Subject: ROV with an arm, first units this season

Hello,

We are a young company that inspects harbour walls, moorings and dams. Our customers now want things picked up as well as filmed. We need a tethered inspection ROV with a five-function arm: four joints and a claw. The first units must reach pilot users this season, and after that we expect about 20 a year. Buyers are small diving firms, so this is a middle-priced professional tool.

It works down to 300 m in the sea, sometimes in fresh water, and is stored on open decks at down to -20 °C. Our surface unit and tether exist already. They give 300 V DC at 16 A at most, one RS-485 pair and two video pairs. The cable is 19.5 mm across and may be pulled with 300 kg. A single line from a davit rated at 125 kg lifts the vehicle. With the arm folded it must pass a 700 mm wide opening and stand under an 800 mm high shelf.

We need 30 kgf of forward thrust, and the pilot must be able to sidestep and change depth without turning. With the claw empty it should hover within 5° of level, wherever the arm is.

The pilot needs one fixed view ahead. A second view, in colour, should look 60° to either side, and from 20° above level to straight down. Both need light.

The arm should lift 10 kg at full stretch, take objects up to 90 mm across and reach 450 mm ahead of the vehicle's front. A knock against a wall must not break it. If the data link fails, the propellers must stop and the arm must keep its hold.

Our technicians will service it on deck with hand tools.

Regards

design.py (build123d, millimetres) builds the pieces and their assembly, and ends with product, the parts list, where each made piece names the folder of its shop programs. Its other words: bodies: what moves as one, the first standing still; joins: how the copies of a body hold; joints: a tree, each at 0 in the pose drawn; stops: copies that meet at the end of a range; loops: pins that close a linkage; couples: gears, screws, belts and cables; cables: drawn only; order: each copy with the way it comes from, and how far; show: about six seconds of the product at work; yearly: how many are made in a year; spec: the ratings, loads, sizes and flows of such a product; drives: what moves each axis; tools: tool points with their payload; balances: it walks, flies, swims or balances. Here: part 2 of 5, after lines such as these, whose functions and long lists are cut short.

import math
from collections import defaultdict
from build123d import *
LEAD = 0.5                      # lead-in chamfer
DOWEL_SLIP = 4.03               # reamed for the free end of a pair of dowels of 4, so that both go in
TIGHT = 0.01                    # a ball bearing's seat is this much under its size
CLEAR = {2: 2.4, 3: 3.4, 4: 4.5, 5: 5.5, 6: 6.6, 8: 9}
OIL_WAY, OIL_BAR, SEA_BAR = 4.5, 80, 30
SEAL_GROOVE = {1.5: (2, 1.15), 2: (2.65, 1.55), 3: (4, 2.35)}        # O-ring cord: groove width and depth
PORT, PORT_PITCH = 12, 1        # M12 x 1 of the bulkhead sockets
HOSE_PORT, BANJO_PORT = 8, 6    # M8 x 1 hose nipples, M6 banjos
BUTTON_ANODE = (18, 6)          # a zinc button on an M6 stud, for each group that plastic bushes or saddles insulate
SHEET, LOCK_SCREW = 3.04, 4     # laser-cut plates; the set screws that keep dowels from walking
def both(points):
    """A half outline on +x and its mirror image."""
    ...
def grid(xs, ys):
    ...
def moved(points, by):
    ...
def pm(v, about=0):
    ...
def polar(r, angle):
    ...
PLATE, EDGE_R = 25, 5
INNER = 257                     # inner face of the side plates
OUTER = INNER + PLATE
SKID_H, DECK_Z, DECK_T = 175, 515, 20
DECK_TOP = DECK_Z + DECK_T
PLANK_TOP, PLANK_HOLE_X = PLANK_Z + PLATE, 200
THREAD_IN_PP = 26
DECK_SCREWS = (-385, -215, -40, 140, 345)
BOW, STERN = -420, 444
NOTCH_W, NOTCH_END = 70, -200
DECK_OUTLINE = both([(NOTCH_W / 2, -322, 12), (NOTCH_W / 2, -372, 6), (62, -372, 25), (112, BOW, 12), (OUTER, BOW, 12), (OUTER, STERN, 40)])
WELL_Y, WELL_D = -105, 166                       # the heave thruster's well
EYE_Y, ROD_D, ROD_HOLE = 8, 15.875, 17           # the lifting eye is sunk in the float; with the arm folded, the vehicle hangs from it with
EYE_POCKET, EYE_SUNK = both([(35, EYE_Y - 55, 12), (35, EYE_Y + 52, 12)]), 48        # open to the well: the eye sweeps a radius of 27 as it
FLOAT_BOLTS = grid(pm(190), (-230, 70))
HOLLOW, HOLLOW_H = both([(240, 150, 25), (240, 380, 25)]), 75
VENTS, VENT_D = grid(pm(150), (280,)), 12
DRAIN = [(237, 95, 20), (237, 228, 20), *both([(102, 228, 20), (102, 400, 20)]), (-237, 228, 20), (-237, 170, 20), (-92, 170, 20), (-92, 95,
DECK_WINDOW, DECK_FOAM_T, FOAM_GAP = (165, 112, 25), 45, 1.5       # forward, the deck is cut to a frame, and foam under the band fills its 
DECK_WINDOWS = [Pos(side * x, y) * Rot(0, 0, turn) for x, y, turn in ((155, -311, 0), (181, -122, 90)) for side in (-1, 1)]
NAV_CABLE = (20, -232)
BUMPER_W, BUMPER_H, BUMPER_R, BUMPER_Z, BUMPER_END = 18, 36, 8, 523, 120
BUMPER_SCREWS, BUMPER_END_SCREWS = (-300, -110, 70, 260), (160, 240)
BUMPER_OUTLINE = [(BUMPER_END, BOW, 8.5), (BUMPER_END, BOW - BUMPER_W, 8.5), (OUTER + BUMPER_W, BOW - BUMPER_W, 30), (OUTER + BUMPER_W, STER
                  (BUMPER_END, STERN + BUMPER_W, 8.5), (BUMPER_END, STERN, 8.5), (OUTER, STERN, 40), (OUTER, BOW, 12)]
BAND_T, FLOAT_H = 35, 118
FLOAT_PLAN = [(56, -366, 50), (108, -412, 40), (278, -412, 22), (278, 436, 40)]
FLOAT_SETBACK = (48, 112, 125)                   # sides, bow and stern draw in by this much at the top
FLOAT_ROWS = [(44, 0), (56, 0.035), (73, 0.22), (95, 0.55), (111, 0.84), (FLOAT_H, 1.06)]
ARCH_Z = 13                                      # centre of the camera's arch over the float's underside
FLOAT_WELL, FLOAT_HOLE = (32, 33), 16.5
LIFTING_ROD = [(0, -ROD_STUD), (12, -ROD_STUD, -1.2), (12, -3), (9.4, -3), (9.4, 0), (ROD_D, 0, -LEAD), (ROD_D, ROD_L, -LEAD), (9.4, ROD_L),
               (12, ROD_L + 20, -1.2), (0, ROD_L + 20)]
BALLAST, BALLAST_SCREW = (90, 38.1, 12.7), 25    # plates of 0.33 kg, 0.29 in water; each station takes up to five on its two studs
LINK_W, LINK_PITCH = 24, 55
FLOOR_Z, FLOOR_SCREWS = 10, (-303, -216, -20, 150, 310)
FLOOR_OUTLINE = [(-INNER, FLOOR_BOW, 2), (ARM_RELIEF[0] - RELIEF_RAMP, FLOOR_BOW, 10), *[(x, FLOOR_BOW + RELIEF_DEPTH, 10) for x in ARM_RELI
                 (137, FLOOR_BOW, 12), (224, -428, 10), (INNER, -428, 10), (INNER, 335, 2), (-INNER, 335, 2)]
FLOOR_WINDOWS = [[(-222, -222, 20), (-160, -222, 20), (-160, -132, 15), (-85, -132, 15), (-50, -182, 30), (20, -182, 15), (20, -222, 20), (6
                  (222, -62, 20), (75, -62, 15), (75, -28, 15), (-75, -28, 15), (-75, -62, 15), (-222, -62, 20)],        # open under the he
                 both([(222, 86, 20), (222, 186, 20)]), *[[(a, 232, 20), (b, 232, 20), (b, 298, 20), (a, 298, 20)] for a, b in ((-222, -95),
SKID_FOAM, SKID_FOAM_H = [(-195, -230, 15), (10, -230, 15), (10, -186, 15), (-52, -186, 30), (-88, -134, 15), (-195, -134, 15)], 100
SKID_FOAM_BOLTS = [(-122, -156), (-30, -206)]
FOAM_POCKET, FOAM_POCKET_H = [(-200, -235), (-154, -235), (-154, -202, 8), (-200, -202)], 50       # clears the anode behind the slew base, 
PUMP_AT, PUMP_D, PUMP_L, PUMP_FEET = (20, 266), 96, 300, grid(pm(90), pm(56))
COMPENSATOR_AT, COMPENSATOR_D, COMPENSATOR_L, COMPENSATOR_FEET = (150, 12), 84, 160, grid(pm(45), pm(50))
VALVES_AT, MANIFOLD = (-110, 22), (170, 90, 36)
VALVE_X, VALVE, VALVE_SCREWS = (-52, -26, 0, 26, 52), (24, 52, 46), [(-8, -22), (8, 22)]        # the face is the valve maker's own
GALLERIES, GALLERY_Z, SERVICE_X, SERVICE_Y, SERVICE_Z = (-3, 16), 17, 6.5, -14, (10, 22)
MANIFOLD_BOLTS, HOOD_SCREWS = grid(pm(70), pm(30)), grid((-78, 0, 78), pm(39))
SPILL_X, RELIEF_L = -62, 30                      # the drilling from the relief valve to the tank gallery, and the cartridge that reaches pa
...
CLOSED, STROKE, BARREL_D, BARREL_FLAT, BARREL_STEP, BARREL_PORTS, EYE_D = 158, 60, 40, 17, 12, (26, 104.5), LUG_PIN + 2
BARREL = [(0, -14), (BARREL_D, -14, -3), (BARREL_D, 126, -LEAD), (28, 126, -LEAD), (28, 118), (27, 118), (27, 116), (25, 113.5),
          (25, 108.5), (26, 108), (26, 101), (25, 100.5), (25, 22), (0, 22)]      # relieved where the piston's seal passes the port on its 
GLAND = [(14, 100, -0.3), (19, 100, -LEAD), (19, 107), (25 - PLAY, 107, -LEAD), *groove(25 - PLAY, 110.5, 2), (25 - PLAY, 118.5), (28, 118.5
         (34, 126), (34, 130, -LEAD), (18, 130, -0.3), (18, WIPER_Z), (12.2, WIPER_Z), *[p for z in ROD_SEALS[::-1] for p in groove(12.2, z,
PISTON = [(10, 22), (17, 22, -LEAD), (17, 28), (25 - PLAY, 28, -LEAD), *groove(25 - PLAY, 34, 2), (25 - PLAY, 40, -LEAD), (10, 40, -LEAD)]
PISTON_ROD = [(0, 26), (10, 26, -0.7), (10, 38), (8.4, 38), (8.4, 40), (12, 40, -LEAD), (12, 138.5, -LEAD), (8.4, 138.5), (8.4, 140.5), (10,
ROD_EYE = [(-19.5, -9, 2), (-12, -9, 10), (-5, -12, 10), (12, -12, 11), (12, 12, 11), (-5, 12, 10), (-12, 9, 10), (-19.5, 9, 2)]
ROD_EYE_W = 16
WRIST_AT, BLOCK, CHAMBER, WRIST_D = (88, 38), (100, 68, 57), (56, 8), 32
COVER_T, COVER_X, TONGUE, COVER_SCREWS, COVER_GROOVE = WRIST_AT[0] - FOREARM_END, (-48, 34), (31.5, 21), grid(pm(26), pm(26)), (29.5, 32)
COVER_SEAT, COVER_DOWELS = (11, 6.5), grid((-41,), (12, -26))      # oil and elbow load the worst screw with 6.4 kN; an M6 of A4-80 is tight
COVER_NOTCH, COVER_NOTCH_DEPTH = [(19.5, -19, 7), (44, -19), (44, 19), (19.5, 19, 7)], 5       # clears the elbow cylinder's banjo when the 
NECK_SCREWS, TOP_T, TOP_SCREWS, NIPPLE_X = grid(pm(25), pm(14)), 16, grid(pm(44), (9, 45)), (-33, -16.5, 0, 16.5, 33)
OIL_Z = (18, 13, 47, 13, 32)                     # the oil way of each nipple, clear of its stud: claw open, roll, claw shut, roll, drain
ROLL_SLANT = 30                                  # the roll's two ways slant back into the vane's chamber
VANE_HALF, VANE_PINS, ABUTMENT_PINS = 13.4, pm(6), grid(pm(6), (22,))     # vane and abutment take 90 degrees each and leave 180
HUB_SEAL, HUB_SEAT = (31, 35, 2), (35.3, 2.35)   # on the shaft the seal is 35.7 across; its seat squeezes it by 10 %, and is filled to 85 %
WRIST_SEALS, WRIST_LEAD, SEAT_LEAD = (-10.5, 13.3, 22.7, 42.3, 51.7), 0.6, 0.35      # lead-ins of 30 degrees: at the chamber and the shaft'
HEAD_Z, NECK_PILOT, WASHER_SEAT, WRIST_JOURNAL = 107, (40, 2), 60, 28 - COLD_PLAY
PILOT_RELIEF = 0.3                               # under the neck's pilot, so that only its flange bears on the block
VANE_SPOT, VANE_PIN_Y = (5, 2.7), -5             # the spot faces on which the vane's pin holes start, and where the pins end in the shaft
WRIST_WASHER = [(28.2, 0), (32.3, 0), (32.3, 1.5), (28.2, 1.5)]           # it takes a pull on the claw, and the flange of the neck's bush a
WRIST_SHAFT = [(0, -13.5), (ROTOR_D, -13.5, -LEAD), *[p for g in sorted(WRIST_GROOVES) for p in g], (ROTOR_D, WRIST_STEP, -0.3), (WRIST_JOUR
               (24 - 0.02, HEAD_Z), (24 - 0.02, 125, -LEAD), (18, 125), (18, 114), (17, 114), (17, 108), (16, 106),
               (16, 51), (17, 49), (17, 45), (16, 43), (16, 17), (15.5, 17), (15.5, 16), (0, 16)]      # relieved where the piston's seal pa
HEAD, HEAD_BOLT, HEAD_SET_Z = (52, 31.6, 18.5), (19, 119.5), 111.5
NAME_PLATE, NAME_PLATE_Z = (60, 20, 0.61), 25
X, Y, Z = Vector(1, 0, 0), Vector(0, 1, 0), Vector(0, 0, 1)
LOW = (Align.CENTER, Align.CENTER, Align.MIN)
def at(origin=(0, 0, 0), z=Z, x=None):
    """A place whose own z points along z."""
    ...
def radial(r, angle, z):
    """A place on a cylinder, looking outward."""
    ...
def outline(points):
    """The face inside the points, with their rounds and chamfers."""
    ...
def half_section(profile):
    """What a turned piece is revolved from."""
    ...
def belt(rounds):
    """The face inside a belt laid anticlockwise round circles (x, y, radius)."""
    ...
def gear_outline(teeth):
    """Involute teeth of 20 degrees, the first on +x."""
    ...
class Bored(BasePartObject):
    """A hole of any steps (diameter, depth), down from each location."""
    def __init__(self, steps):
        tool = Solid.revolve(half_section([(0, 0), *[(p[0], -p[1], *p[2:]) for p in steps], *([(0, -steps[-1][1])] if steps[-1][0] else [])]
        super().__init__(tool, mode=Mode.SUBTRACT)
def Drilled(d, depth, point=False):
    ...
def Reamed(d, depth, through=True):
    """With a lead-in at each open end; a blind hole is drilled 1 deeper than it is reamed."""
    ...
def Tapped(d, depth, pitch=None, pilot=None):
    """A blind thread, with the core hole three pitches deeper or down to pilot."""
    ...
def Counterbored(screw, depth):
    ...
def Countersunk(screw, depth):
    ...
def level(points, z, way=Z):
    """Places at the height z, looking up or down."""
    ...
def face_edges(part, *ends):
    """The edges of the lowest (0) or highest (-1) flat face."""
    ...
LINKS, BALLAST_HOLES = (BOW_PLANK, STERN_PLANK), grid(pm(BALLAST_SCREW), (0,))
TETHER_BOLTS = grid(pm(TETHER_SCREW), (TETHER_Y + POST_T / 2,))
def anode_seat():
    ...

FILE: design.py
SURGE_SCREWS = grid([x + d for x in pm(SURGE_X) for d in pm(SADDLE_FOOT)], [SURGE_Y + z + SADDLE_T / 2 for z in SADDLES])
SPIDER_BOLTS, MOTOR_OIL_FEET = grid(pm(SPIDER_BOLT[0]), pm(SPIDER_BOLT[1], WELL_Y)), moved(COMPENSATOR_FEET, MOTOR_OIL_AT)
BUMPER_PLACES = [((OUTER, y), X) for y in BUMPER_SCREWS] + [((x, BOW), -Y) for x in BUMPER_END_SCREWS] + [((BUMPER_END_SCREWS[0], STERN), Y)]


def make_deck():
    with BuildPart() as deck:
        with BuildSketch():
            add(outline(DECK_OUTLINE))
            add(outline(DRAIN), mode=Mode.SUBTRACT)
            with Locations(*DECK_WINDOWS):
                RectangleRounded(*DECK_WINDOW, mode=Mode.SUBTRACT)
            with Locations((0, WELL_Y)):
                Circle(WELL_D / 2, mode=Mode.SUBTRACT)
        extrude(amount=DECK_T)
        with Locations(*level(grid(pm(INNER + PLATE / 2), DECK_SCREWS), DECK_T)):
            Counterbored(8, DECK_T)
        with Locations(*level(SURGE_SCREWS + SPIDER_BOLTS + grid(pm(PAN_BOLT), (PAN_Y - PAN_BOLT,)), DECK_T)):
            Counterbored(6, DECK_T)
        for points, d in ((grid(pm(PAN_BOLT), (PAN_Y + PAN_BOLT,)), CLEAR[6]), (MOTOR_OIL_FEET, 6), (FLOAT_BOLTS, 8), ([(0, EYE_Y)], ROD_HOLE), ([NAV_CABLE], 25)):
            with Locations(*level(points, DECK_T)):
                Drilled(d, DECK_T)
        with Locations(*[at((side * x, y, BUMPER_Z - DECK_Z), (side * way.X, way.Y, 0)) for (x, y), way in BUMPER_PLACES for side in (-1, 1)]):
            Tapped(6, 19)
    return deck.part


def make_bumper():
    with BuildPart() as bumper:
        with BuildSketch():
            add(outline(BUMPER_OUTLINE))
        extrude(amount=BUMPER_H / 2, both=True)
        fillet(face_edges(bumper, 0, -1), BUMPER_R)
        with Locations(*[at(Vector(p) + way * BUMPER_W, way) for p, way in BUMPER_PLACES]):
            Countersunk(6, BUMPER_W)
    return bumper.part


def float_plan(share=0.0):
    """The float's outline where it has drawn in by that share of its setback."""
    side, bow, stern = (share * s for s in FLOAT_SETBACK)
    return outline(both([(x - side * (x > 200), y + (bow if y < 0 else -stern), r) for x, y, r in FLOAT_PLAN]))


def make_band():
    with BuildPart() as band:
        with BuildSketch():
            add(float_plan())
            add(outline(HOLLOW), mode=Mode.SUBTRACT)
            with Locations((0, BOW)):
                SlotOverall(2 * (NOTCH_END - BOW), NOTCH_W, rotation=90, mode=Mode.SUBTRACT)
            with Locations((0, WELL_Y)):
                Circle(WELL_D / 2, mode=Mode.SUBTRACT)
        extrude(amount=BAND_T)
        for points, d in ((FLOAT_BOLTS, FLOAT_HOLE), ([(0, EYE_Y)], ROD_HOLE)):
            with Locations(*level(points, BAND_T)):
                Drilled(d, BAND_T)
    return band.part


def make_deck_foam():
    length, width, r = DECK_WINDOW
    with BuildPart() as block:
        with BuildSketch():
            RectangleRounded(length - 2 * FOAM_GAP, width - 2 * FOAM_GAP, r - FOAM_GAP)
        extrude(amount=DECK_FOAM_T)
    return block.part


def make_float():
    with BuildPart() as block:
        extrude(float_plan(), amount=FLOAT_ROWS[0][0])
        loft([Pos(0, 0, z) * float_plan(share) for z, share in FLOAT_ROWS])
        with BuildSketch():
            with Locations((0, BOW)):
                SlotOverall(2 * (NOTCH_END - BOW), NOTCH_W, rotation=90)
        extrude(amount=ARCH_Z, mode=Mode.SUBTRACT)
        arch = Plane((0, 0, ARCH_Z)) * outline([(0, BOW), (NOTCH_W / 2, BOW), (NOTCH_W / 2, NOTCH_END, NOTCH_W / 2), (0, NOTCH_END)])
        revolve(arch, Axis((0, 0, ARCH_Z), -Y), 180, mode=Mode.SUBTRACT)
        extrude(outline(HOLLOW), amount=HOLLOW_H, mode=Mode.SUBTRACT)
        extrude(Pos(0, 0, FLOAT_H) * outline(EYE_POCKET), amount=-EYE_SUNK, mode=Mode.SUBTRACT)
        with Locations(*level(VENTS, FLOAT_H)):
            Drilled(VENT_D, FLOAT_H - HOLLOW_H)
        with Locations(*level(FLOAT_BOLTS, FLOAT_H)):
            Bored([(FLOAT_WELL[0], 0), FLOAT_WELL, (FLOAT_HOLE, FLOAT_WELL[1]), (FLOAT_HOLE, FLOAT_H)])
        for y, d in ((WELL_Y, WELL_D), (EYE_Y, ROD_HOLE)):
            with Locations((0, y, FLOAT_H)):
                Drilled(d, FLOAT_H)
    return block.part


def turned(profile):
    """A piece that is finished when it leaves the lathe."""
    with BuildPart() as piece:
        revolve(half_section(profile), Axis.Z)
    return piece.part


def make_lifting_rod():
    return turned(LIFTING_ROD)


def make_ballast():
    with BuildPart() as plate:
        Box(*BALLAST, align=LOW)
        with Locations(*level(BALLAST_HOLES, BALLAST[2])):
            Drilled(CLEAR[8], BALLAST[2])
    return plate.part


def make_link_plate():
    with BuildPart() as link:
        with BuildSketch():
            SlotCenterToCenter(LINK_PITCH, LINK_W)
            with GridLocations(LINK_PITCH, 0, 2, 1):
                Circle(CLEAR[8] / 2, mode=Mode.SUBTRACT)
        extrude(amount=SHEET)
    return link.part


# ---------------------------------------------------------------- skid
BASE_FEET = grid([SLEW_X + x for x in BASE_BOLTS], (BASE_FRONT + ARM_W / 2,))
BOX_FEET = grid([BOX_AT[0] + x for x in BOX_BOLTS], (BOX_AT[1] + BOX[2] / 2,))
UNIT_FEET = moved(PUMP_FEET, PUMP_AT) + moved(COMPENSATOR_FEET, COMPENSATOR_AT)


def make_skid_floor():
    with BuildPart() as floor:
        with BuildSketch():
            add(outline(FLOOR_OUTLINE))
            for window in FLOOR_WINDOWS:
                add(outline(window), mode=Mode.SUBTRACT)
        extrude(amount=PLATE)
        with Locations(*level(BASE_FEET, 0, -Z)):
            Counterbored(8, PLATE)
        with Locations(*level(BOX_FEET + moved(MANIFOLD_BOLTS, VALVES_AT), 0, -Z)):
            Counterbored(6, PLATE)
        for points, d in ((UNIT_FEET, 6), (SKID_FOAM_BOLTS, 8)):
            with Locations(*level(points, PLATE)):
                Drilled(d, PLATE)
        with Locations(*[at((side * INNER, y, PLATE / 2), X * side) for side in (-1, 1) for y in FLOOR_SCREWS]):
            Tapped(8, THREAD_IN_PP)
    return floor.part


def make_skid_foam():
    with BuildPart() as block:
        extrude(outline(SKID_FOAM), amount=SKID_FOAM_H)
        extrude(outline(FOAM_POCKET), amount=FOAM_POCKET_H, mode=Mode.SUBTRACT)
        with Locations(*level(SKID_FOAM_BOLTS, SKID_FOAM_H)):
            Drilled(FLOAT_HOLE, SKID_FOAM_H)
    return block.part


SERVICE_PORTS = [(x + d, z) for x in VALVE_X for d, z in zip(pm(SERVICE_X), SERVICE_Z)]
SPILL_PORT, VALVE_BOLTS = at((SPILL_X, MANIFOLD[1] / 2, GALLERY_Z), Y), [p for x in VALVE_X for p in moved(VALVE_SCREWS, (x, 0))]
MANIFOLD_ANODE, HOOD_ANODE = at((30, MANIFOLD[1] / 2, GALLERY_Z), Y), Pos(VALVE_X[1], 0, HOOD[2])


def make_manifold():
    """Pressure and tank galleries run along it; each valve's two service lines leave at the front, and the relief valve spills from one gallery to the other."""
    length, width, height = MANIFOLD
    with BuildPart() as block:
        with BuildSketch():
            RectangleRounded(length, width, 3)
        extrude(amount=height)
        with Locations(*[at((side * length / 2, y, GALLERY_Z), X * side) for side in (-1, 1) for y in GALLERIES]):
            Bored([(PORT, 0), (PORT, 12), (PORT - PORT_PITCH, 12), (PORT - PORT_PITCH, length / 2)])
        with Locations(*level(grid(VALVE_X, GALLERIES), height)):
            Drilled(OIL_WAY, height - GALLERY_Z, point=True)
        with Locations(SPILL_PORT):
            Tapped(6, 8, pilot=width / 2 - GALLERIES[0])
        with Locations(MANIFOLD_ANODE):
            Tapped(PORT, 11, PORT_PITCH)
        for x, z in SERVICE_PORTS:
            with Locations(at((x, -width / 2, z), -Y)):
                Tapped(HOSE_PORT, 9, 1, width / 2 + SERVICE_Y + 1)
            with Locations((x, SERVICE_Y, height)):
                Drilled(OIL_WAY, height - z, point=True)
        with Locations(*level(VALVE_BOLTS + HOOD_SCREWS, height)):
            Tapped(4, 8)
        with Locations(*level(MANIFOLD_BOLTS, 0, -Z)):
            Tapped(6, 14)
    return block.part


def make_valve_hood():
    length, width, height = HOOD
    with BuildPart() as hood:
        with BuildSketch():
            RectangleRounded(*MANIFOLD[:2], 3)
        extrude(amount=HOOD_FLANGE)
        with BuildSketch():
            RectangleRounded(length, width, 12)
        extrude(amount=height)
        with BuildSketch():
            RectangleRounded(length - 2 * HOOD_WALL, width - 2 * HOOD_WALL, 10)
        extrude(amount=height - HOOD_ROOF, mode=Mode.SUBTRACT)
        with Locations(*level(HOOD_SCREWS, HOOD_FLANGE)):
            Drilled(CLEAR[4], HOOD_FLANGE)
        with Locations((VALVE_X[-1], 0, height)):
            Drilled(PORT, HOOD_ROOF)
        with Locations((VALVE_X[0], 0, height), (0, 0, height)):        # oil in, and air out
            Drilled(BANJO_PORT, HOOD_ROOF)
        with Locations(HOOD_ANODE):
            anode_seat()
    return hood.part


def gasket(outer, inner, screws, screw, sole=0):
    with BuildPart() as sheet:
        with BuildSketch():
            with Locations((0, -sole)):
                RectangleRounded(*outer, 3)
            RectangleRounded(*inner, 8.5, mode=Mode.SUBTRACT)
            with Locations(*screws):
                Circle(CLEAR[screw] / 2, mode=Mode.SUBTRACT)
        extrude(amount=RUBBER_T)
    return sheet.part


def make_hood_gasket():
    return gasket(MANIFOLD[:2], (HOOD[0] - 2 * HOOD_WALL, HOOD[1] - 2 * HOOD_WALL), HOOD_SCREWS, 4)


def make_box_gasket():
    return gasket(BOX[:2], BOX_ROOM, BOX_SCREWS, 3, BOX_SOLE)


DRAIN_PORT = at((BOX[0] / 2, *BOX_DRAIN), X)


def make_driver_box():
    """Open at the top as built; in the skid that side looks aft, and y is up."""
    with BuildPart() as box:
        with BuildSketch(Pos(0, -BOX_SOLE)):
            RectangleRounded(*BOX[:2], 3)
        extrude(amount=BOX[2])
        fillet(face_edges(box, 0), BOX_EDGE_R)
        with BuildSketch(Plane.XY.offset(5)):
            RectangleRounded(*BOX_ROOM, 8.5)
        extrude(amount=BOX[2], mode=Mode.SUBTRACT)
        with Locations(*level(BOX_SCREWS, BOX[2])):
            Tapped(3, 8)
        with Locations(*[at((x, -BOX[1] / 2 - BOX_SOLE, BOX[2] / 2), -Y) for x in BOX_BOLTS]):
            Tapped(6, 9)
        with Locations(DRAIN_PORT):
            Drilled(BANJO_PORT, (BOX[0] - BOX_ROOM[0]) / 2)
    return box.part


def make_driver_lid():
    with BuildPart() as lid:
        with BuildSketch(Pos(0, -BOX_SOLE)):
            RectangleRounded(*BOX[:2], 3)
        extrude(amount=BOX_LID)
        for points, d in ((BOX_SCREWS, CLEAR[3]), (grid((0,), BOX_PORTS.values()), PORT), ([BOX_FEED, BOX_BLEED], BANJO_PORT)):
            with Locations(*level(points, BOX_LID)):
                Drilled(d, BOX_LID)
        with Locations(*level([*VALVE_BOARD_HOLES, BOX_EARTH], 0, -Z)):
            Tapped(3, 7)
    return lid.part


def circuit_board(size, holes, r):
    with BuildPart() as board:
        with BuildSketch():
            RectangleRounded(*size, r)
            with Locations(*holes):
                Circle(1.6, mode=Mode.SUBTRACT)
        extrude(amount=BOARD_T)
    return board.part


def make_valve_board():
    return circuit_board(VALVE_BOARD, VALVE_BOARD_HOLES, 4)


# ---------------------------------------------------------------- thrusters
NOZZLE_SCREWS = [polar(NOZZLE_PCD / 2, 360 * (k + 0.5) / STRUTS) for k in range(STRUTS)]
NOSE_BLEED = radial(NOSE_D / 2, BLEED_AT, BLEED_Z)


def make_thruster_housing():
    with BuildPart() as housing:
        revolve(half_section(THRUSTER_HOUSING), Axis.Z)
        with Locations(*level(NOZZLE_SCREWS, MOTOR_NOSE)):
            Tapped(4, 9)
        with Locations(*[radial(MOTOR_D / 2, a, CAP_SCREW_Z) for a in CAP_SCREWS]):
            Countersunk(3, 4)
        with Locations(NOSE_BLEED):
            Bored([(BLEED_SEAT[0], 0), BLEED_SEAT, (BANJO_PORT, BLEED_SEAT[1]), (BANJO_PORT, 12)])
    return housing.part


def make_thruster_cap():
    with BuildPart() as cap:
        revolve(half_section(THRUSTER_CAP), Axis.Z)
        with Locations(*[radial(32, a, CAP_SCREW_Z) for a in CAP_SCREWS]):
            Tapped(3, 6)
        with Locations(*level([CAP_FEED, CAP_BLEED], CAP_FLOOR)):
            Drilled(BANJO_PORT, CAP_FLOOR)
        with Locations((*CAP_EARTH, CAP_FLOOR)):
            Tapped(3, 7.5)
        with Locations(*level([CAP_ANODE], 0, -Z)):
            anode_seat()
    return cap.part


def make_bearing_carrier():
    with BuildPart() as carrier:
        revolve(half_section(BEARING_CARRIER), Axis.Z)
        with Locations(*level(WINDING_HOLES, 46)):
            Drilled(8, 10)               # for the windings' and the Hall sensors' wires
        with Locations((*EARTH_STUD, 46)):
            Drilled(3, 10)
    return carrier.part


def make_propeller_shaft():
    with BuildPart() as shaft:
        revolve(half_section(PROPELLER_SHAFT), Axis.Z)
        with Locations(radial(6, 0, DRIVE_PIN_Z)):
            Drilled(3, 12)
    return shaft.part


def propeller(hand):
    middle = HUB_Z + HUB[1] / 2
    with BuildPart() as screw:
        for k in range(BLADES):
            for r, chord, thick in BLADE_ROWS:
                out = Vector(polar(1, 360 * k / BLADES))
                with BuildSketch(Plane(out * r + Z * middle, x_dir=Z.cross(out), z_dir=out)):
                    Ellipse(chord / 2, thick / 2, rotation=hand * math.degrees(math.atan(PROPELLER_PITCH / (math.tau * r))))
            loft()
        with Locations((0, 0, HUB_Z)):
            Cylinder(PROPELLER_D / 2, HUB[1], align=LOW, mode=Mode.INTERSECT)
        revolve(half_section([(12.3, HUB_Z), (HUB[0], HUB_Z, 1), (HUB[0], HUB_Z + HUB[1], 6), (8.4, HUB_Z + HUB[1]), (8.4, SHAFT_STEP + 0.3), (12.3, SHAFT_STEP + 0.3)]), Axis.Z)
        with Locations((0, 0, HUB_Z)):
            Box(25, 3.3, DRIVE_PIN_Z + 1.5 - HUB_Z, align=LOW, mode=Mode.SUBTRACT)
    return screw.part


def make_right_propeller():
    return propeller(1)


def make_left_propeller():
    return propeller(-1)


GUARD_TURNS = [Rot(0, 0, 360 * k / STRUTS) for k in range(STRUTS)]


def make_nozzle():
    """Three lugs at its mouth take a guard, and a notch in its hub lets a key at the bleed screw."""
    with BuildPart() as nozzle:
        revolve(half_section(NOZZLE_HUB), Axis.Z)
        for turn in GUARD_TURNS:
            extrude(turn * (Plane.XZ * outline(NOZZLE_STRUT)), amount=STRUT_T / 2, both=True)
        revolve(Rot(0, 0, 180 / STRUTS) * half_section(NOZZLE), Axis.Z)
        for turn in GUARD_TURNS:
            extrude(turn * Pos(0, 0, NOZZLE_L) * outline(GUARD_LUG), amount=-14)
            with Locations(turn * Pos(GUARD_SCREW_R, 0, NOZZLE_L)):
                Drilled(3.2, 14)
        with Locations(*level(NOZZLE_SCREWS, 22)):
            Bored([(8, 0), (8, 18), (CLEAR[4], 18), (CLEAR[4], 22)])
        with BuildSketch(Plane(radial(0, BLEED_AT, 0))):
            SlotCenterToCenter(2 * (BLEED_Z - MOTOR_NOSE), BLEED_SEAT[0] + 1)
        extrude(amount=MOTOR_D / 2, mode=Mode.SUBTRACT)
    return nozzle.part


def make_guard():
    """Its bars are rounded and stand on edge, and cost a tenth of the thrust."""
    inside, outside = NOZZLE_EXIT
    with BuildPart() as guard:
        revolve(Rot(0, 0, 90) * half_section([(inside, 0), (outside, 0), (outside, GUARD_H, 1.5), (inside, GUARD_H, 1.5)]), Axis.Z)
        with BuildSketch(Plane.YZ):
            with Locations(*grid(GUARD_RINGS, (GUARD_H / 2,))):
                SlotOverall(GUARD_H - 3, GUARD_BAR, rotation=90)
        revolve(axis=Axis.Z)
        for k in range(GUARD_SPOKES):
            out = Vector(polar(1, 360 * k / GUARD_SPOKES))
            with BuildSketch(Plane(out * (GUARD_RINGS[0] - GUARD_BAR) + Z * (GUARD_H / 2 - 0.5), x_dir=Z, z_dir=out)):
                SlotOverall(GUARD_H - 1.5, GUARD_BAR + 0.5)
            extrude(amount=inside / 2 + 3 - GUARD_RINGS[0])
        for turn in GUARD_TURNS:
            extrude(turn * outline(GUARD_LUG), amount=GUARD_EAR)
            with Locations(turn * Pos(GUARD_SCREW_R, 0, GUARD_EAR)):
                Drilled(CLEAR[4], GUARD_EAR)
    return guard.part


def clamp_half(shape, bore):
    with BuildSketch() as half:
        add(outline(shape))
        Circle(bore / 2, mode=Mode.SUBTRACT)
    return half.sketch


def saddle_half(side, ear, leg=()):
    """A strap round half of the thruster, on +y or -y, with an ear for each screw."""
    r = SADDLE_BORE / 2 + SADDLE_WALL
    with BuildSketch() as half:
        Circle(r)
        add(outline(both([(r + 1, side), (r + 1, side * (r + 1))])), mode=Mode.INTERSECT)
        add(outline(both([(SADDLE_W / 2, side, 1), (SADDLE_W / 2, side * ear, 1)])))
        if leg:
            add(outline(leg))
        fillet([v for v in half.vertices() if abs(math.hypot(v.X, v.Y) - r) < 0.01 and abs(v.Y) > 2 and abs(v.X) > 2], 5)
        Circle(SADDLE_BORE / 2, mode=Mode.SUBTRACT)
    return half.sketch


def saddle_nuts(drop):
    return level(grid(pm(SADDLE_FOOT), (SADDLE_NUT - drop,)), SADDLE_T / 2)


def saddle(drop):
    """Its sole lies so far from the thruster's axis."""
    (leg, knee), (sole, foot) = SADDLE_LEG, SADDLE_SOLE
    with BuildPart() as stand:
        extrude(saddle_half(-1, SADDLE_EAR, both([(sole / 2, -drop, 2), (sole / 2, foot - drop, 6), (leg / 2, -knee, 8), (leg / 2, -SADDLE_EAR)])), amount=SADDLE_T)
        with Locations(*[at((x, -1, SADDLE_T / 2), Y) for x in pm(SADDLE_SCREW)]):
            Drilled(6, SADDLE_EAR)
        with Locations(*[at((x, -drop, SADDLE_T / 2), -Y) for x in pm(SADDLE_FOOT)]):
            Drilled(CLEAR[6], SADDLE_NUT + 9, point=True)
        with Locations(*saddle_nuts(drop)):
            Cylinder(5, SADDLE_T, mode=Mode.SUBTRACT)
    return stand.part


def make_saddle():
    return saddle(SADDLE_DROP)


def make_sway_saddle():
    return saddle(SWAY_DROP)


def make_saddle_cap():
    with BuildPart() as cap:
        extrude(saddle_half(1, CAP_EAR), amount=SADDLE_T)
        with Locations(*[at((x, CAP_EAR, SADDLE_T / 2), Y) for x in pm(SADDLE_SCREW)]):
            Drilled(CLEAR[6], CAP_EAR)
    return cap.part


def make_spider_half():
    r = SADDLE_BORE / 2 + SPIDER_WALL
    with BuildPart() as half:
        with BuildSketch() as shape:
            Circle(r)
            split(bisect_by=Plane.XZ.offset(-SPIDER_OUTLINE[0][1]), keep=Keep.BOTTOM)
            add(outline(SPIDER_OUTLINE))
            fillet([v for v in shape.vertices() if abs(math.hypot(v.X, v.Y) - r) < 0.01 and abs(v.Y - SPIDER_ARM) < 0.01], 3.5)
            Circle(SADDLE_BORE / 2, mode=Mode.SUBTRACT)
        extrude(amount=SADDLE_T)
        with Locations(*level(grid(pm(SPIDER_BOLT[0]), SPIDER_BOLT[1:]), SADDLE_T)):
            Drilled(CLEAR[6], SADDLE_T)
        with Locations(*[at((x, SPIDER_ARM, SADDLE_T / 2), Y) for x in pm(SPIDER_SCREW)]):
            Drilled(CLEAR[6], SPIDER_ARM)
    return half.part


# ---------------------------------------------------------------- electronics pod
def pod_port(angle, z):
    """A place on one of the ring's spot faces."""
    return radial(RING_FLAT, angle, z)


TRAY_SCREWS = grid(pm(TRAY_SCREW[0]), (-TRAY_SCREW[1],))

def make_pod_ring():
    with BuildPart() as ring:
        revolve(half_section(POD_RING), Axis.Z)
        sunk = RING_D / 2 - RING_FLAT
        for ports, spot, d, pitch, depth in ((grid(PORT_ANGLES, PORT_ROWS), SPOT_D[0], PORT, PORT_PITCH, 14), ([(0, 0)], SPOT_D[1], TETHER_PORT, 1.5, 18)):
            with Locations(*[radial(RING_D / 2, *port) for port in ports]):
                Bored([(spot, 0), (spot, sunk), (d, sunk), (d, depth), (d - pitch, depth), (d - pitch, 30)])
        with Locations(*[radial(POD_MOUTH / 2, a, z) for a in POD_SCREWS for z in pm(RING_HALF + POD_SCREW_Z)]):
            Tapped(4, 8)
        with Locations(*level(TRAY_SCREWS, RING_HALF + SPIGOT), *level(TRAY_SCREWS, -RING_HALF - SPIGOT, -Z)):
            Tapped(4, 9)
        with Locations((*POD_EARTH, RING_HALF + SPIGOT)):
            Tapped(3, 8)
    return ring.part


def make_pod_tube():
    with BuildPart() as tube:
        revolve(half_section(POD_TUBE), Axis.Z)
        with Locations(*[radial(POD_D / 2, a, z) for a in POD_SCREWS for z in (POD_SCREW_Z, TUBE_L - POD_SCREW_Z)]):
            Drilled(CLEAR[4], 7)
    return tube.part


def make_pod_lid():
    with BuildPart() as lid:
        revolve(half_section(POD_LID), Axis.Z)
        with Locations(*[radial(POD_MOUTH / 2, a, POD_SCREW_Z) for a in POD_SCREWS]):
            Tapped(4, 8)
    return lid.part


BRICK_SCREWS = [p for brick in BRICKS for p in moved(BRICK_HOLES, brick)]
STANDOFFS = moved(CONTROL_BOARD_HOLES, (0, BOARD_Z))


def make_tray():
    """Lies flat as built, with its flange bent down at y = 0."""
    with BuildPart() as tray:
        section = outline([(0, -TRAY_FLANGE), (TRAY_T, -TRAY_FLANGE), (TRAY_T, -TRAY_T, TRAY_T), (TRAY_L, -TRAY_T), (TRAY_L, 0), (0, 0, 2 * TRAY_T)])
        extrude(Plane.YZ * section, amount=TRAY_W / 2, both=True)
        with Locations(*STANDOFFS):
            Drilled(4.2, TRAY_T)
        with Locations(*[at((x, TRAY_T, TRAY_DROP + z), Y) for x, z in TRAY_SCREWS]):
            Drilled(CLEAR[4], TRAY_T)
    return tray.part


def make_heat_sink():
    """The converters' tray: it lies like the other one, with its flange flat on the ring."""
    with BuildPart() as sink:
        section = outline([(0, -TRAY_FLANGE), (SINK_T, -TRAY_FLANGE), (SINK_T, -SINK_T), (TRAY_L, -SINK_T), (TRAY_L, 0), (0, 0)])
        extrude(Plane.YZ * section, amount=TRAY_W / 2, both=True)
        with Locations(*BRICK_SCREWS):
            Drilled(CLEAR[3], SINK_T)
        with Locations(*[at((x, SINK_T, TRAY_DROP + z), Y) for x, z in TRAY_SCREWS]):
            Drilled(CLEAR[4], SINK_T)
    return sink.part


def make_control_board():
    return circuit_board(CONTROL_BOARD, CONTROL_BOARD_HOLES, 3)


def make_pod_cradle():
    with BuildPart() as cradle:
        extrude(clamp_half(CRADLE_OUTLINE, WAIST_D), amount=PLATE)
        with Locations(*[at((x, -1, PLATE / 2), Y) for x in pm(CRADLE_SCREW)]):
            Tapped(8, THREAD_IN_PP)
        with Locations(*[at((x, -55, PLATE / 2), Y) for x in CRADLE_BOLTS]):
            Drilled(CLEAR[8], 25)
    return cradle.part


def make_cradle_cap():
    with BuildPart() as cap:
        extrude(clamp_half(CRADLE_CAP_OUTLINE, WAIST_D), amount=PLATE)
        with Locations(*[at((x, 46, PLATE / 2), Y) for x in pm(CRADLE_SCREW)]):
            Drilled(CLEAR[8], 45)
    return cap.part


TETHER_DROP = POD_Z - PLANK_TOP - ANCHOR_T


def make_tether_anchor():
    with BuildPart() as anchor:
        with BuildSketch():
            add(outline(ANCHOR_OUTLINE))
            for points, d in ((TETHER_BOLTS + ANCHOR_BOLTS, CLEAR[8]), ([(0, SHACKLE_Y)], SHACKLE_D + 1)):
                with Locations(*points):
                    Circle(d / 2, mode=Mode.SUBTRACT)
        extrude(amount=ANCHOR_T)
    return anchor.part


def make_tether_post():
    with BuildPart() as post:
        extrude(clamp_half(both([(34, -TETHER_DROP, 2), (34, 0, 2)]), TETHER_BORE), amount=POST_T)
        with Locations(*[at((x, y, POST_T / 2), way) for x in pm(TETHER_SCREW) for y, way in ((0, Y), (-TETHER_DROP, -Y))]):
            Tapped(8, 25)
    return post.part


def make_tether_cap():
    with BuildPart() as cap:
        extrude(clamp_half(both([(34, 0, 2), (34, 20, 4)]), TETHER_BORE), amount=POST_T)
        with Locations(*[at((x, 20, POST_T / 2), Y) for x in pm(TETHER_SCREW)]):
            Drilled(CLEAR[8], 20)
    return cap.part


# ---------------------------------------------------------------- pan and tilt
PLUG_SCREWS = [polar(PAN_PLUG_PCD / 2, a) for a in (45, 135, 225, 315)]
PAN_PORT, STOP_PIN = at((0, PAN_D / 2 - 2, PAN_PORT_Z), Y), at((0, -STOP_R, PAN_CAP), -Z)
STOP_ARC = pm(PAN_RANGE - math.degrees((STOP_GROOVE[0] - 4) / 2 / STOP_R), 270)


def make_pan_base():
    with BuildPart() as base:
        revolve(half_section(PAN_BASE), Axis.Z)
        with Locations(*level(grid(pm(PAN_BOLT), pm(PAN_BOLT)), PAN_TOP)):
            Tapped(6, 15)
        with Locations(PAN_PORT * Pos(0, 0, 2)):
            Bored([(22, 0), (22, 2), (PORT, 2), (PORT, 14), (PORT - PORT_PITCH, 14), (PORT - PORT_PITCH, PAN_D / 2 + 6)])
        with Locations(STOP_PIN):
            Reamed(4, 6.5, through=False)
    return base.part


def make_pan_head():
    with BuildPart() as head:
        revolve(half_section(PAN_HEAD), Axis.Z)
        with Locations(*[radial(PAN_MOUTH / 2, a, PAN_HEAD_SCREW_Z) for a in PAN_HEAD_SCREWS]):
            Tapped(4, 8)
        with Locations(*level(PILLAR_AT, HEAD_FOOT, -Z)):
            Tapped(3, 5)
        with Locations(*level([(0, PINION_Y)], HEAD_FOOT, -Z)):
            Reamed(7, 8, through=False)
        with BuildSketch(Plane.XY.offset(HEAD_TOP)):
            SlotArc(Edge.make_circle(STOP_R, Plane.XY, *STOP_ARC), STOP_GROOVE[0])
        extrude(amount=-STOP_GROOVE[1], mode=Mode.SUBTRACT)
    return head.part


def make_pan_body():
    with BuildPart() as body:
        revolve(half_section(PAN_BODY), Axis.Z)
        bearing, seal = (PAN_D / 2 - x for x in TILT_SEATS)
        with Locations(radial(PAN_D / 2, 0, 0), radial(PAN_D / 2, 180, 0)):
            Bored([(24, 0), (24, seal), (21 - TIGHT, seal), (21 - TIGHT, bearing), (TILT_LIP, bearing), (TILT_LIP, 17)])
        with Locations(*[radial(PAN_D / 2, a, PAN_HEAD_SCREW_Z) for a in PAN_HEAD_SCREWS]):
            Countersunk(4, 5)
        with Locations(*level(PLUG_SCREWS, -30, -Z)):
            Tapped(4, 9)
    return body.part


def make_pan_plug():
    with BuildPart() as plug:
        revolve(half_section(PAN_PLUG), Axis.Z)
        with Locations(*level(PLUG_SCREWS, -37, -Z)):
            Countersunk(4, 7)
        with Locations((0, WORM_Y, -18)):
            Reamed(7, 8, through=False)
        with Locations(*[(TILT_POT_X + POT[2] / 2, y, -18) for y in POT_PINS]):
            Drilled(POT_PIN[0] + 0.1, 5, point=True)
    return plug.part


def chassis_plate(*holes):
    with BuildPart() as plate:
        with BuildSketch():
            Circle(CHASSIS_D / 2)
            for points, d in ((PILLAR_AT, CLEAR[3]), *holes):
                with Locations(*points):
                    Circle(d / 2, mode=Mode.SUBTRACT)
        extrude(amount=SHEET)
    return plate.part


def make_motor_plate():
    """It takes either motor."""
    return chassis_plate((grid((0,), (PINION_Y, WORM_Y)), 10.2), (grid(pm(GEARMOTOR_SCREW), (PINION_Y, WORM_Y)), CLEAR[2]), ([CHASSIS_BUSH], 12.2))


def make_bearing_retainer():
    return chassis_plate(([(0, 0)], 28), ([(0, PINION_Y)], 6))


def make_bearing_spacer():
    return turned(BEARING_SPACER)


def make_inner_spacer():
    return turned(INNER_SPACER)


def make_outer_spacer():
    return turned(OUTER_SPACER)


def make_seal_washer():
    bore, outside, thick = SEAL_WASHER
    with BuildPart() as washer:
        with BuildSketch():
            Circle(outside / 2)
            Circle(bore / 2, mode=Mode.SUBTRACT)
        extrude(amount=thick)
    return washer.part


def make_thrust_washer():
    return turned(THRUST_WASHER)


def gear(profile, teeth, z, screw, screw_at, twist=0.0):
    """A turned blank with teeth from z up and a set screw in its hub; twist is the turn of a helical wheel's teeth across the face."""
    with BuildPart() as wheel:
        revolve(half_section(profile), Axis.Z)
        core = MODULE * (teeth / 2 - 1.5)
        revolve(half_section([(2 * core, z), (4 * core, z), (4 * core, z + GEAR_FACE), (2 * core, z + GEAR_FACE)]), Axis.Z, mode=Mode.SUBTRACT)
        face = Pos(0, 0, z) * Rot(0, 0, -twist / 2) * Face(gear_outline(teeth).outer_wire(), [Wire.make_circle(core - 0.5)])
        add(Solid.extrude_linear_with_rotation(face, (0, 0, z), Z * GEAR_FACE, twist) if twist else Solid.extrude(face, Z * GEAR_FACE))
        with Locations(screw_at):
            Drilled(screw, math.hypot(screw_at.position.X, screw_at.position.Y))
    return wheel.part


def make_pan_gear():
    return gear(PAN_GEAR, PAN_TEETH, GEAR_Z, 4, radial(11, 0, GEAR_SCREW_Z))


def make_pan_pinion():
    return gear(PAN_PINION, PINION_TEETH, GEAR_Z, 3, radial(5.5, 0, PINION_SCREW_Z))


WHEEL_SCREW = radial(11, 270, 8.5)


def make_worm_wheel():
    return gear(WORM_WHEEL, WHEEL_TEETH, -4, 5, WHEEL_SCREW, math.degrees(GEAR_FACE * math.tan(math.radians(WORM_ANGLE)) / (MODULE * WHEEL_TEETH / 2)))


WORM_GAP = WORM_LEAD / 2 + BACKLASH - 2.5 * MODULE * math.tan(math.radians(20))     # width of the groove's floor


def make_worm():
    """One right-hand start; its groove lies on +x at z = 0."""
    with BuildPart() as worm:
        revolve(half_section(WORM), Axis.Z)
        rise = (WORM_TIP - WORM_ROOT) / 2 + 0.2
        flank = WORM_GAP / 2 + rise * math.tan(math.radians(20))
        section = Plane.XZ * outline([(WORM_ROOT / 2, -WORM_GAP / 2), (WORM_ROOT / 2 + rise, -flank), (WORM_ROOT / 2 + rise, flank), (WORM_ROOT / 2, WORM_GAP / 2)])
        turn = Solid.sweep(section, Wire([Edge.make_helix(WORM_LEAD, WORM_LEAD, WORM_D / 2)]), is_frenet=True)
        for k in range(-4, 4):
            add(Pos(0, 0, k * WORM_LEAD) * turn, mode=Mode.SUBTRACT)
        with Locations(radial(WORM_TIP / 2, 180, 20)):
            Drilled(3, WORM_TIP / 2)
    return worm.part


def make_tilt_shaft():
    """The straps' set screws sit in seats. That of the wheel bears on the round, and slips in a knock before the teeth suffer."""
    with BuildPart() as shaft:
        revolve(half_section(TILT_SHAFT), Axis.Z)
        with Locations(*[radial(11, 0, z) for z in STRAP_SCREWS]):
            Drilled(5.1, 6.2, point=True)
    return shaft.part


def slit_ring(bore, foot, side):
    """A strap that a screw draws shut across its slit on +x, with a foot on -x, and a pad for its anode on +y or -y."""
    r = bore / 2 + CLAMP_WALL
    with BuildSketch() as ring:
        Circle(r)
        add(outline([(-foot, -11, 2), (0, -11), (0, 11), (-foot, 11, 2)]))
        add(outline([(0, -9), (r + 13, -9, 2), (r + 13, 9, 2), (0, 9)]))
        add(outline(both([(11, 0), (11, side * (r + ANODE_PAD), 2)])))
        fillet([v for v in ring.vertices() if abs(math.hypot(v.X, v.Y) - r) < 0.01 and abs(v.Y) > 1], 3)
        Circle(bore / 2, mode=Mode.SUBTRACT)
        with Locations((r, 0)):
            Rectangle(2 * r, SLIT, mode=Mode.SUBTRACT)
    return ring.sketch


def strap_screw(bore):
    return at((bore / 2 + CLAMP_WALL + 7.5, 9, 0), Y)


def strap_anode(bore, side):
    return at((0, side * (bore / 2 + CLAMP_WALL + ANODE_PAD), 0), Y * side)


CAMERA_ANODE, LAMP_ANODE, TWIN_ANODE = strap_anode(ZOOM[0], -1), strap_anode(LAMP[0], 1), at((28, 0, -CLAMP_W / 2), -Z)


def strap(bore, foot, hole, anode):
    with BuildPart() as clamp:
        extrude(slit_ring(bore, foot, math.copysign(1, anode.position.Y)), amount=CLAMP_W / 2, both=True)
        with Locations(anode):
            anode_seat()
        with Locations(strap_screw(bore)):
            Bored([(CLEAR[4], 0), (CLEAR[4], 9), (4, 9), (4, 18)])
        with Locations(at((-foot, 0, 0), -X)):
            Drilled(hole, foot - bore / 2 + 1)
        if hole == 12:
            with Locations(at((STRAP_SCREWS[0] - CAMERA_X, 11, 0), Y)):
                Drilled(5, 11)
    return clamp.part


def make_camera_strap():
    return strap(ZOOM[0], CAMERA_X - HUB_X, 12, CAMERA_ANODE)


def make_lamp_strap():
    return strap(LAMP[0], LAMP_FOOT, 8, LAMP_ANODE)


def make_twin_strap():
    """Holds both moving lamps; one screw draws it shut across the slit between them."""
    r, foot = LAMP[0] / 2 + CLAMP_WALL, LAMPS_X - HUB_X
    with BuildPart() as clamp:
        with BuildSketch() as shape:
            with Locations(*grid((0,), pm(LAMP_SPREAD))):
                Circle(r)
            add(outline([(-20, -15), (0, -15), (0, -11), (foot, -11, 2), (foot, 11, 2), (0, 11), (0, 15), (-20, 15)]))
            fillet([v for v in shape.vertices() if abs(math.hypot(v.X, abs(v.Y) - LAMP_SPREAD) - r) < 0.01 and abs(v.Y) < 16], 3)
            with Locations(*grid((0,), pm(LAMP_SPREAD))):
                Circle(LAMP[0] / 2, mode=Mode.SUBTRACT)
            Rectangle(SLIT, 2 * LAMP_SPREAD, mode=Mode.SUBTRACT)
        extrude(amount=CLAMP_W / 2, both=True)
        with Locations(at((-20, 0, 0), -X)):
            Drilled(CLEAR[5], 20)
        with Locations(at((SLIT / 2, 0, 0), -X)):
            Tapped(5, 10)
        with Locations(at((foot, 0, 0), X)):
            Drilled(12, 18, point=True)
        with Locations(at((LAMPS_X + STRAP_SCREWS[1], 11, 0), Y)):
            Drilled(5, 11)
        with Locations(TWIN_ANODE):
            anode_seat()
    return clamp.part


# ---------------------------------------------------------------- lamps and cameras
def make_lamp_housing():
    return turned(can(*LAMP))


def make_lamp_bezel():
    return turned(bezel(*LAMP))


def make_zoom_housing():
    return turned(can(*ZOOM))


def make_zoom_bezel():
    return turned(bezel(*ZOOM))


def make_nav_housing():
    with BuildPart() as housing:
        revolve(half_section(can(*NAV)), Axis.Z)
        with Locations(*level(grid(pm(NAV_SCREW), (0,)), 0, -Z)):
            Tapped(4, 7)
    return housing.part


ZOOM_BLOCK, ZOOM_Z, ZOOM_SCREWS, LASER_X = (38, 42, 76), 63, grid((0,), pm(16)), 25
ZOOM_FRONT = ZOOM[3] - 1.5      # carrier, lens and lasers end short of the window, which seats on the housing alone


def make_zoom_carrier():
    """Stands on the housing's floor, and holds the camera block between two scale lasers."""
    with BuildPart() as carrier:
        revolve(half_section([(55, CAN_FLOOR), (ZOOM[2] - 0.4, CAN_FLOOR, -1), (ZOOM[2] - 0.4, ZOOM_FRONT), (0, ZOOM_FRONT), (0, ZOOM_Z - 4), (55, ZOOM_Z - 4)]), Axis.Z)
        with Locations((0, 0, ZOOM_Z)):
            Box(ZOOM_BLOCK[0] + 0.8, ZOOM_BLOCK[1] + 0.8, ZOOM[3], align=LOW, mode=Mode.SUBTRACT)
            Drilled(24, 4)
        with Locations(*level(ZOOM_SCREWS, ZOOM_Z)):
            Drilled(CLEAR[2], 4)
        with Locations(*level(grid(pm(LASER_X), (0,)), ZOOM_FRONT)):
            Bored([(6.2, 0), (6.2, 22), (4, 22), (4, ZOOM_FRONT - ZOOM_Z + 4)])
    return carrier.part


BRACKET_HEEL = NAV_BACK[0] + (NAV_BACK[1] - DECK_TOP) * math.tan(math.radians(NAV_DOWN))     # where the camera's back, drawn on, meets the deck
BRACKET_RISE, BRACKET_FOOT = (NAV_BACK[1] - DECK_TOP) / math.cos(math.radians(NAV_DOWN)), 42


def make_nav_bracket():
    """Its foot runs aft along +y; the camera sits on the outside of the leaning leg."""
    up, back = Vector(polar(1, 90 + NAV_DOWN)), Vector(polar(1, NAV_DOWN))
    top, knee = up * (BRACKET_RISE + BRACKET_TOP), (BRACKET_T * math.tan(math.radians(45 - NAV_DOWN / 2)), BRACKET_T)
    with BuildPart() as bracket:
        section = outline([(0, 0, 2 * BRACKET_T), (BRACKET_FOOT, 0), (BRACKET_FOOT, BRACKET_T), (*knee, BRACKET_T), tuple(top + back * BRACKET_T)[:2], tuple(top)[:2]])
        extrude(Plane.YZ * section, amount=BRACKET_W / 2, both=True)
        with Locations(*level(grid(pm(PAN_BOLT), (PAN_Y + PAN_BOLT - BRACKET_HEEL,)), BRACKET_T)):
            Drilled(CLEAR[6], BRACKET_T)
        centre = up * BRACKET_RISE + back * BRACKET_T
        for x, d in ((0, NAV_HOLE), (-NAV_SCREW, CLEAR[4]), (NAV_SCREW, CLEAR[4])):
            with Locations(at((x, centre.X, centre.Y), (0, back.X, back.Y))):
                Drilled(d, BRACKET_T)
    return bracket.part


# ---------------------------------------------------------------- arm
def make_slew_base():
    """Front wall, foot and end wall; the back plate closes it at z = 0 to ARM_T."""
    (x0, x1), (y0, y1) = BASE_X, BASE_Y
    with BuildPart() as base:
        extrude(Pos(0, 0, ARM_W - ARM_T) * outline([(x0, y0, 2), (x1, y0, 2), (x1, y1, 4), (x0, y1, 4)]), amount=ARM_T)
        extrude(Pos(0, 0, ARM_T) * outline([(x0, y0, 2), (x1, y0, 2), (x1, y1, 4), (x1 - BASE_WALL, y1), (x1 - BASE_WALL, y0 + BASE_WALL, 10), (x0, y0 + BASE_WALL)]), amount=ARM_GAP)
        extrude(Pos(0, 0, ARM_W - ARM_T) * outline(BASE_POCKET), amount=BASE_POCKET_DEPTH, mode=Mode.SUBTRACT)
        for point, d in (((0, 0), SLEW_D + 3), (SLEW_ANCHOR, PIN_END)):
            with Locations((*point, ARM_W)):
                Reamed(d, ARM_T)
        with Locations(*level(BASE_SCREWS, ARM_T, -Z)):
            Tapped(6, 17)
        with Locations(*[at((x, y0, ARM_W / 2), -Y) for x in BASE_BOLTS]):
            Drilled(8, BASE_WALL)
    return base.part


def make_back_plate():
    (x0, x1), (y0, y1) = BASE_X, BASE_Y
    with BuildPart() as plate:
        extrude(outline([(x0, y0, 2), (x1, y0, 2), (x1, y1 - 12, 4), (x0, y1 - 12, 4)]), amount=ARM_T)
        extrude(outline(BASE_POCKET), amount=ARM_T, mode=Mode.SUBTRACT)
        for point, d in (((0, 0), SLEW_D + 3), (SLEW_ANCHOR, PIN_END)):
            with Locations((*point, ARM_T)):
                Reamed(d, ARM_T)
        for points, d in ((BASE_SCREWS, CLEAR[6]), ([ARM_ANODE], PORT)):
            with Locations(*level(points, ARM_T)):
                Drilled(d, ARM_T)
    return plate.part


def make_slew_shaft():
    """Its x lies along the crank."""
    with BuildPart() as shaft:
        revolve(half_section(SLEW_SHAFT), Axis.Z)
        with Locations(radial(SLEW_D / 2, 90, ARM_W / 2 + CRANK_PIN_Z), radial(SLEW_D / 2, 90 - CRANK_AT, ARM_W + BASE_FRONT - SHOULDER_Y - KNUCKLE_PIN)):
            Drilled(8, SLEW_D)
    return shaft.part


def make_slew_crank():
    half = ARM_GAP / 2 - 1.1
    with BuildPart() as crank:
        with BuildSketch() as shape:
            Circle(CRANK_HUB)
            with Locations((CRANK / 2, 0)):
                SlotCenterToCenter(CRANK, 24)
            fillet([v for v in shape.vertices() if 10 < v.X < CRANK_HUB], 8)
        extrude(amount=half, both=True)
        with Locations((CRANK_FLOOR, 0, 0)):
            Box(CRANK, 2 * CRANK_HUB, FORK, align=(Align.MIN, Align.CENTER, Align.CENTER), mode=Mode.SUBTRACT)
        for x, d in ((0, SLEW_D), (CRANK, LUG_PIN)):
            with Locations((x, 0, half)):
                Reamed(d, 2 * half)
        with Locations(radial(CRANK_HUB, 90, CRANK_PIN_Z)):
            Drilled(8, 2 * CRANK_HUB)
        with Locations((0, CRANK_LOCK, half)):
            Drilled(LOCK_SCREW, half - CRANK_PIN_Z)
    return crank.part


KNUCKLE_LOCK, FOREARM_LOCK = at((44, SHOULDER_LUG[1], LUG_LOCK_Z), X), at((ELBOW_LUG[0], FOREARM_TOP, FOREARM_T / 2), Y)
KNUCKLE_ANODE = at((KNUCKLE_OUTLINE[0][0], 50, 0), -X)


def make_knuckle():
    """The shoulder's axis is z; the slew shaft enters along y."""
    half = ARM_GAP / 2 - 1.1
    with BuildPart() as knuckle:
        extrude(outline(KNUCKLE_OUTLINE), amount=half, both=True)
        with BuildSketch(Plane.YZ.offset(FORK_FLOOR)):
            with Locations((sum(FORK_SLOT) / 2, 0)):
                SlotOverall(FORK_SLOT[1] - FORK_SLOT[0], FORK)
        extrude(amount=30, mode=Mode.SUBTRACT)
        for point, d in (((0, 0), PIN_D + 2), (SHOULDER_LUG, LUG_PIN), ((0, KNUCKLE_PIN), 8)):
            with Locations((*point, half)):
                Reamed(d, 2 * half)
        with Locations(at((0, 99, 0), Y)):
            Bored([(SLEW_D + 2 * LEAD, 0), (SLEW_D, LEAD), (SLEW_D, 33)])
        with Locations(KNUCKLE_LOCK):
            Drilled(LOCK_SCREW, KNUCKLE_LOCK.position.X - SHOULDER_LUG[0])
        with Locations(KNUCKLE_ANODE):
            anode_seat()
    return knuckle.part


UPPER_PINS = [(0, 0), (UPPER_L, 0), SHOULDER_ANCHOR, ELBOW_ANCHOR]


def make_upper_arm_plate():
    with BuildPart() as plate:
        extrude(belt(UPPER_ROUNDS), amount=ARM_T)
        chamfer(face_edges(plate, 0, -1), UPPER_CHAMFER)
        for z in (0, ARM_T - RECESS_DEPTH):
            extrude(Pos(0, 0, z) * outline(UPPER_RECESS), amount=RECESS_DEPTH, mode=Mode.SUBTRACT)
        with Locations(*level(UPPER_PINS, ARM_T)):
            Reamed(PIN_END, ARM_T)
        with Locations(*level([UPPER_ANODE], 0, -Z)):
            anode_seat()
    return plate.part


def make_forearm_plate():
    with BuildPart() as plate:
        extrude(outline(FOREARM_OUTLINE), amount=FOREARM_T)
        for point, d in (((0, 0), PIN_D + 2), (ELBOW_LUG, LUG_PIN)):
            with Locations((*point, FOREARM_T)):
                Reamed(d, FOREARM_T)
        with Locations(*level(FOREARM_SCREWS, FOREARM_T)):
            Drilled(CLEAR[6], FOREARM_T)
        with Locations(FOREARM_LOCK):
            Drilled(LOCK_SCREW, FOREARM_LOCK.position.Y - ELBOW_LUG[1])
    return plate.part


def make_arm_pin():
    return turned(ARM_PIN)


def make_pin_cap():
    return turned(PIN_CAP)


def make_pin_spacer():
    return turned(PIN_SPACER)


def make_eye_spacer():
    return turned(EYE_SPACER)


BANJO_SEAT, BARREL_ANODE = BARREL_D / 2 - 1, radial(BARREL_FLAT, 180, 15.5)


def make_barrel():
    """Its eye lies along y, at z = 0."""
    with BuildPart() as barrel:
        revolve(half_section(BARREL), Axis.Z)
        for side in (-1, 1):
            with Locations(at((0, side * BARREL_FLAT, BARREL_STEP - 15), Y * side, X)):
                Box(BARREL_D, 30, 5, align=LOW, mode=Mode.SUBTRACT)
        with Locations(at((0, BARREL_FLAT, 0), Y)):
            Reamed(PIN_D + 2, 2 * BARREL_FLAT)
        with Locations(*[radial(BARREL_D / 2, 0, z) for z in BARREL_PORTS]):
            Bored([(12, 0), (12, BARREL_D / 2 - BANJO_SEAT), (BANJO_PORT, BARREL_D / 2 - BANJO_SEAT), (BANJO_PORT, 8.2)])
        with Locations(BARREL_ANODE):
            Cylinder(BUTTON_ANODE[0] / 2 + 0.5, BARREL_D, align=LOW, mode=Mode.SUBTRACT)
            anode_seat()
    return barrel.part


def make_gland():
    with BuildPart() as gland:
        revolve(half_section(GLAND), Axis.Z)
        with Locations(*level(grid(pm(12), (0,)), 130)):
            Drilled(3, 3, point=True)    # for the pin spanner
    return gland.part


def make_piston():
    return turned(PISTON)


def make_piston_rod():
    return turned(PISTON_ROD)


def make_rod_eye():
    with BuildPart() as eye:
        extrude(outline(ROD_EYE), amount=ROD_EYE_W / 2, both=True)
        with Locations((0, 0, ROD_EYE_W / 2)):
            Reamed(EYE_D, ROD_EYE_W)
        with Locations(at((ROD_EYE[0][0], 0, 0), -X)):
            Drilled(10, 15)
    return eye.part


# ---------------------------------------------------------------- wrist and claw
BLOCK_ANODE = at((0, -BLOCK[1] / 2, 35), -Y)


def lead_in(d, z, size):
    """The steps of a cone of 30 degrees that leads a seal into the bore d at z."""
    return [(d + 2 * size, z), (d, z + size * math.sqrt(3))]


def hub_bore(z, length):
    """The steps from a wall of the chamber at z: the hub seal's seat and the shaft's bore, each with its lead-in."""
    floor = z + HUB_SEAT[1]
    return [*lead_in(HUB_SEAT[0], z, SEAT_LEAD), (HUB_SEAT[0], floor), *lead_in(WRIST_D, floor, WRIST_LEAD), (WRIST_D, length)]

def make_wrist_block():
    width, height, length = BLOCK
    with BuildPart() as block:
        extrude(outline(both([(width / 2, -height / 2, -6), (width / 2, height / 2, 1)])), amount=length)
        with Locations(at(z=-Z)):
            Bored([*lead_in(CHAMBER[0], 0, WRIST_LEAD), CHAMBER, *hub_bore(CHAMBER[1], length)])
        with Locations((0, 0, length)):
            Drilled(NECK_PILOT[0], NECK_PILOT[1] + PILOT_RELIEF)
        with Locations(BLOCK_ANODE):
            anode_seat()
        with Locations(*level(COVER_SCREWS, 0, -Z)):
            Tapped(6, 14)
        with Locations(*level(COVER_DOWELS, 0, -Z)):
            Reamed(DOWEL_SLIP, 7.5, through=False)
        with Locations(*level(NECK_SCREWS, length)):
            Tapped(4, 8)
        with Locations(*[at((x, height / 2, z), Y) for x, z in TOP_SCREWS]):
            Tapped(5, 10)
        for x, z in zip(NIPPLE_X, OIL_Z):
            if abs(x) < CHAMBER[0] / 2:
                with Locations(at((x, height / 2, z), (0, *polar(1, ROLL_SLANT if x else 0))) * Pos(0, 0, 1)):
                    Drilled(3, 19 if x else 23)
            else:
                with Locations(at((x, height / 2, z), Y)):
                    Drilled(OIL_WAY, height / 2, point=True)
                with Locations(at((math.copysign(width / 2, x), 0, z), X * math.copysign(1, x))):
                    Bored([(6, 0), (6, 8), (5, 8), (5, width / 2 - 14)])
    return block.part


def make_wrist_cover():
    height = BLOCK[1]
    tongue = ARM_GAP - 2 * FOREARM_T - 2.2
    with BuildPart() as cover:
        extrude(outline([(COVER_X[0], -height / 2, 5), (COVER_X[1], -height / 2, 5), (COVER_X[1], height / 2, 5), (COVER_X[0], height / 2, 5)]), amount=-COVER_T)
        with Locations((COVER_X[0] + TONGUE[0] / 2, 0, -COVER_T - TONGUE[1])):
            Box(TONGUE[0], tongue, TONGUE[1], align=LOW)
        with BuildSketch(Plane.XY.offset(-COVER_T)):
            add(outline(COVER_NOTCH))
        extrude(amount=COVER_NOTCH_DEPTH, mode=Mode.SUBTRACT)
        Bored(hub_bore(0, COVER_T))
        with BuildSketch():
            Circle(COVER_GROOVE[1])
            Circle(COVER_GROOVE[0], mode=Mode.SUBTRACT)
        extrude(amount=-SEAL_GROOVE[1.5][1], mode=Mode.SUBTRACT)
        with Locations(*level(COVER_SCREWS, -COVER_T, -Z)):
            Bored([(COVER_SEAT[0], 0), COVER_SEAT, (CLEAR[6], COVER_SEAT[1]), (CLEAR[6], COVER_T)])
        with Locations(*ABUTMENT_PINS, *COVER_DOWELS):
            Reamed(4, 6, through=False)
        with Locations(*[at((y - WRIST_AT[1], tongue / 2, x - WRIST_AT[0]), Y) for x, y in FOREARM_SCREWS]):
            Drilled(6, tongue)
    return cover.part


def make_port_plate():
    """Lies on the block; its z is the block's y, and its y the block's -z."""
    with BuildPart() as plate:
        extrude(outline(both([(BLOCK[0] / 2 + 2, -54, 4), (BLOCK[0] / 2 + 2, 0, 4)])), amount=TOP_T)
        chamfer(face_edges(plate, -1), 1.5)
        with Locations(*level([(x, -z) for x, z in TOP_SCREWS], TOP_T)):
            Drilled(CLEAR[5], TOP_T)
        for x, z in zip(NIPPLE_X, OIL_Z):
            with Locations(at((x, 0, TOP_T / 2), Y)):
                Tapped(HOSE_PORT, 9, 1, z + 2)
            with Locations(at((x, -z, 0), -Z)):
                Bored([(9, 0), (9, SEAL_GROOVE[1.5][1]), (3, SEAL_GROOVE[1.5][1]), (3, TOP_T / 2)])
    return plate.part


def make_name_plate():
    with BuildPart() as plate:
        with BuildSketch():
            RectangleRounded(*NAME_PLATE[:2], 2)
        extrude(amount=NAME_PLATE[2])
    return plate.part


def make_wrist_shaft():
    with BuildPart() as shaft:
        revolve(half_section(WRIST_SHAFT), Axis.Z)
        with Locations(*[radial(WRIST_D / 2, 90, z) for z in (OIL_Z[0], OIL_Z[2])]):
            Drilled(2.5, WRIST_D / 2)
        with Locations(*[at((x, -WRIST_D / 2, CHAMBER[1] / 2), -Y) for x in VANE_PINS]):
            deep = WRIST_D / 2 + VANE_PIN_Y + 0.5
            Bored([(VANE_SPOT[0], 0), VANE_SPOT, (4, VANE_SPOT[1]), (4, deep), (3.8, deep), (3.8, deep + 1)])
        with Locations(radial(12, 0, HEAD_SET_Z)):
            Drilled(5.1, 24)             # the claw head's two set screws reach through the wall
    return shaft.part


def make_wrist_washer():
    return turned(WRIST_WASHER)
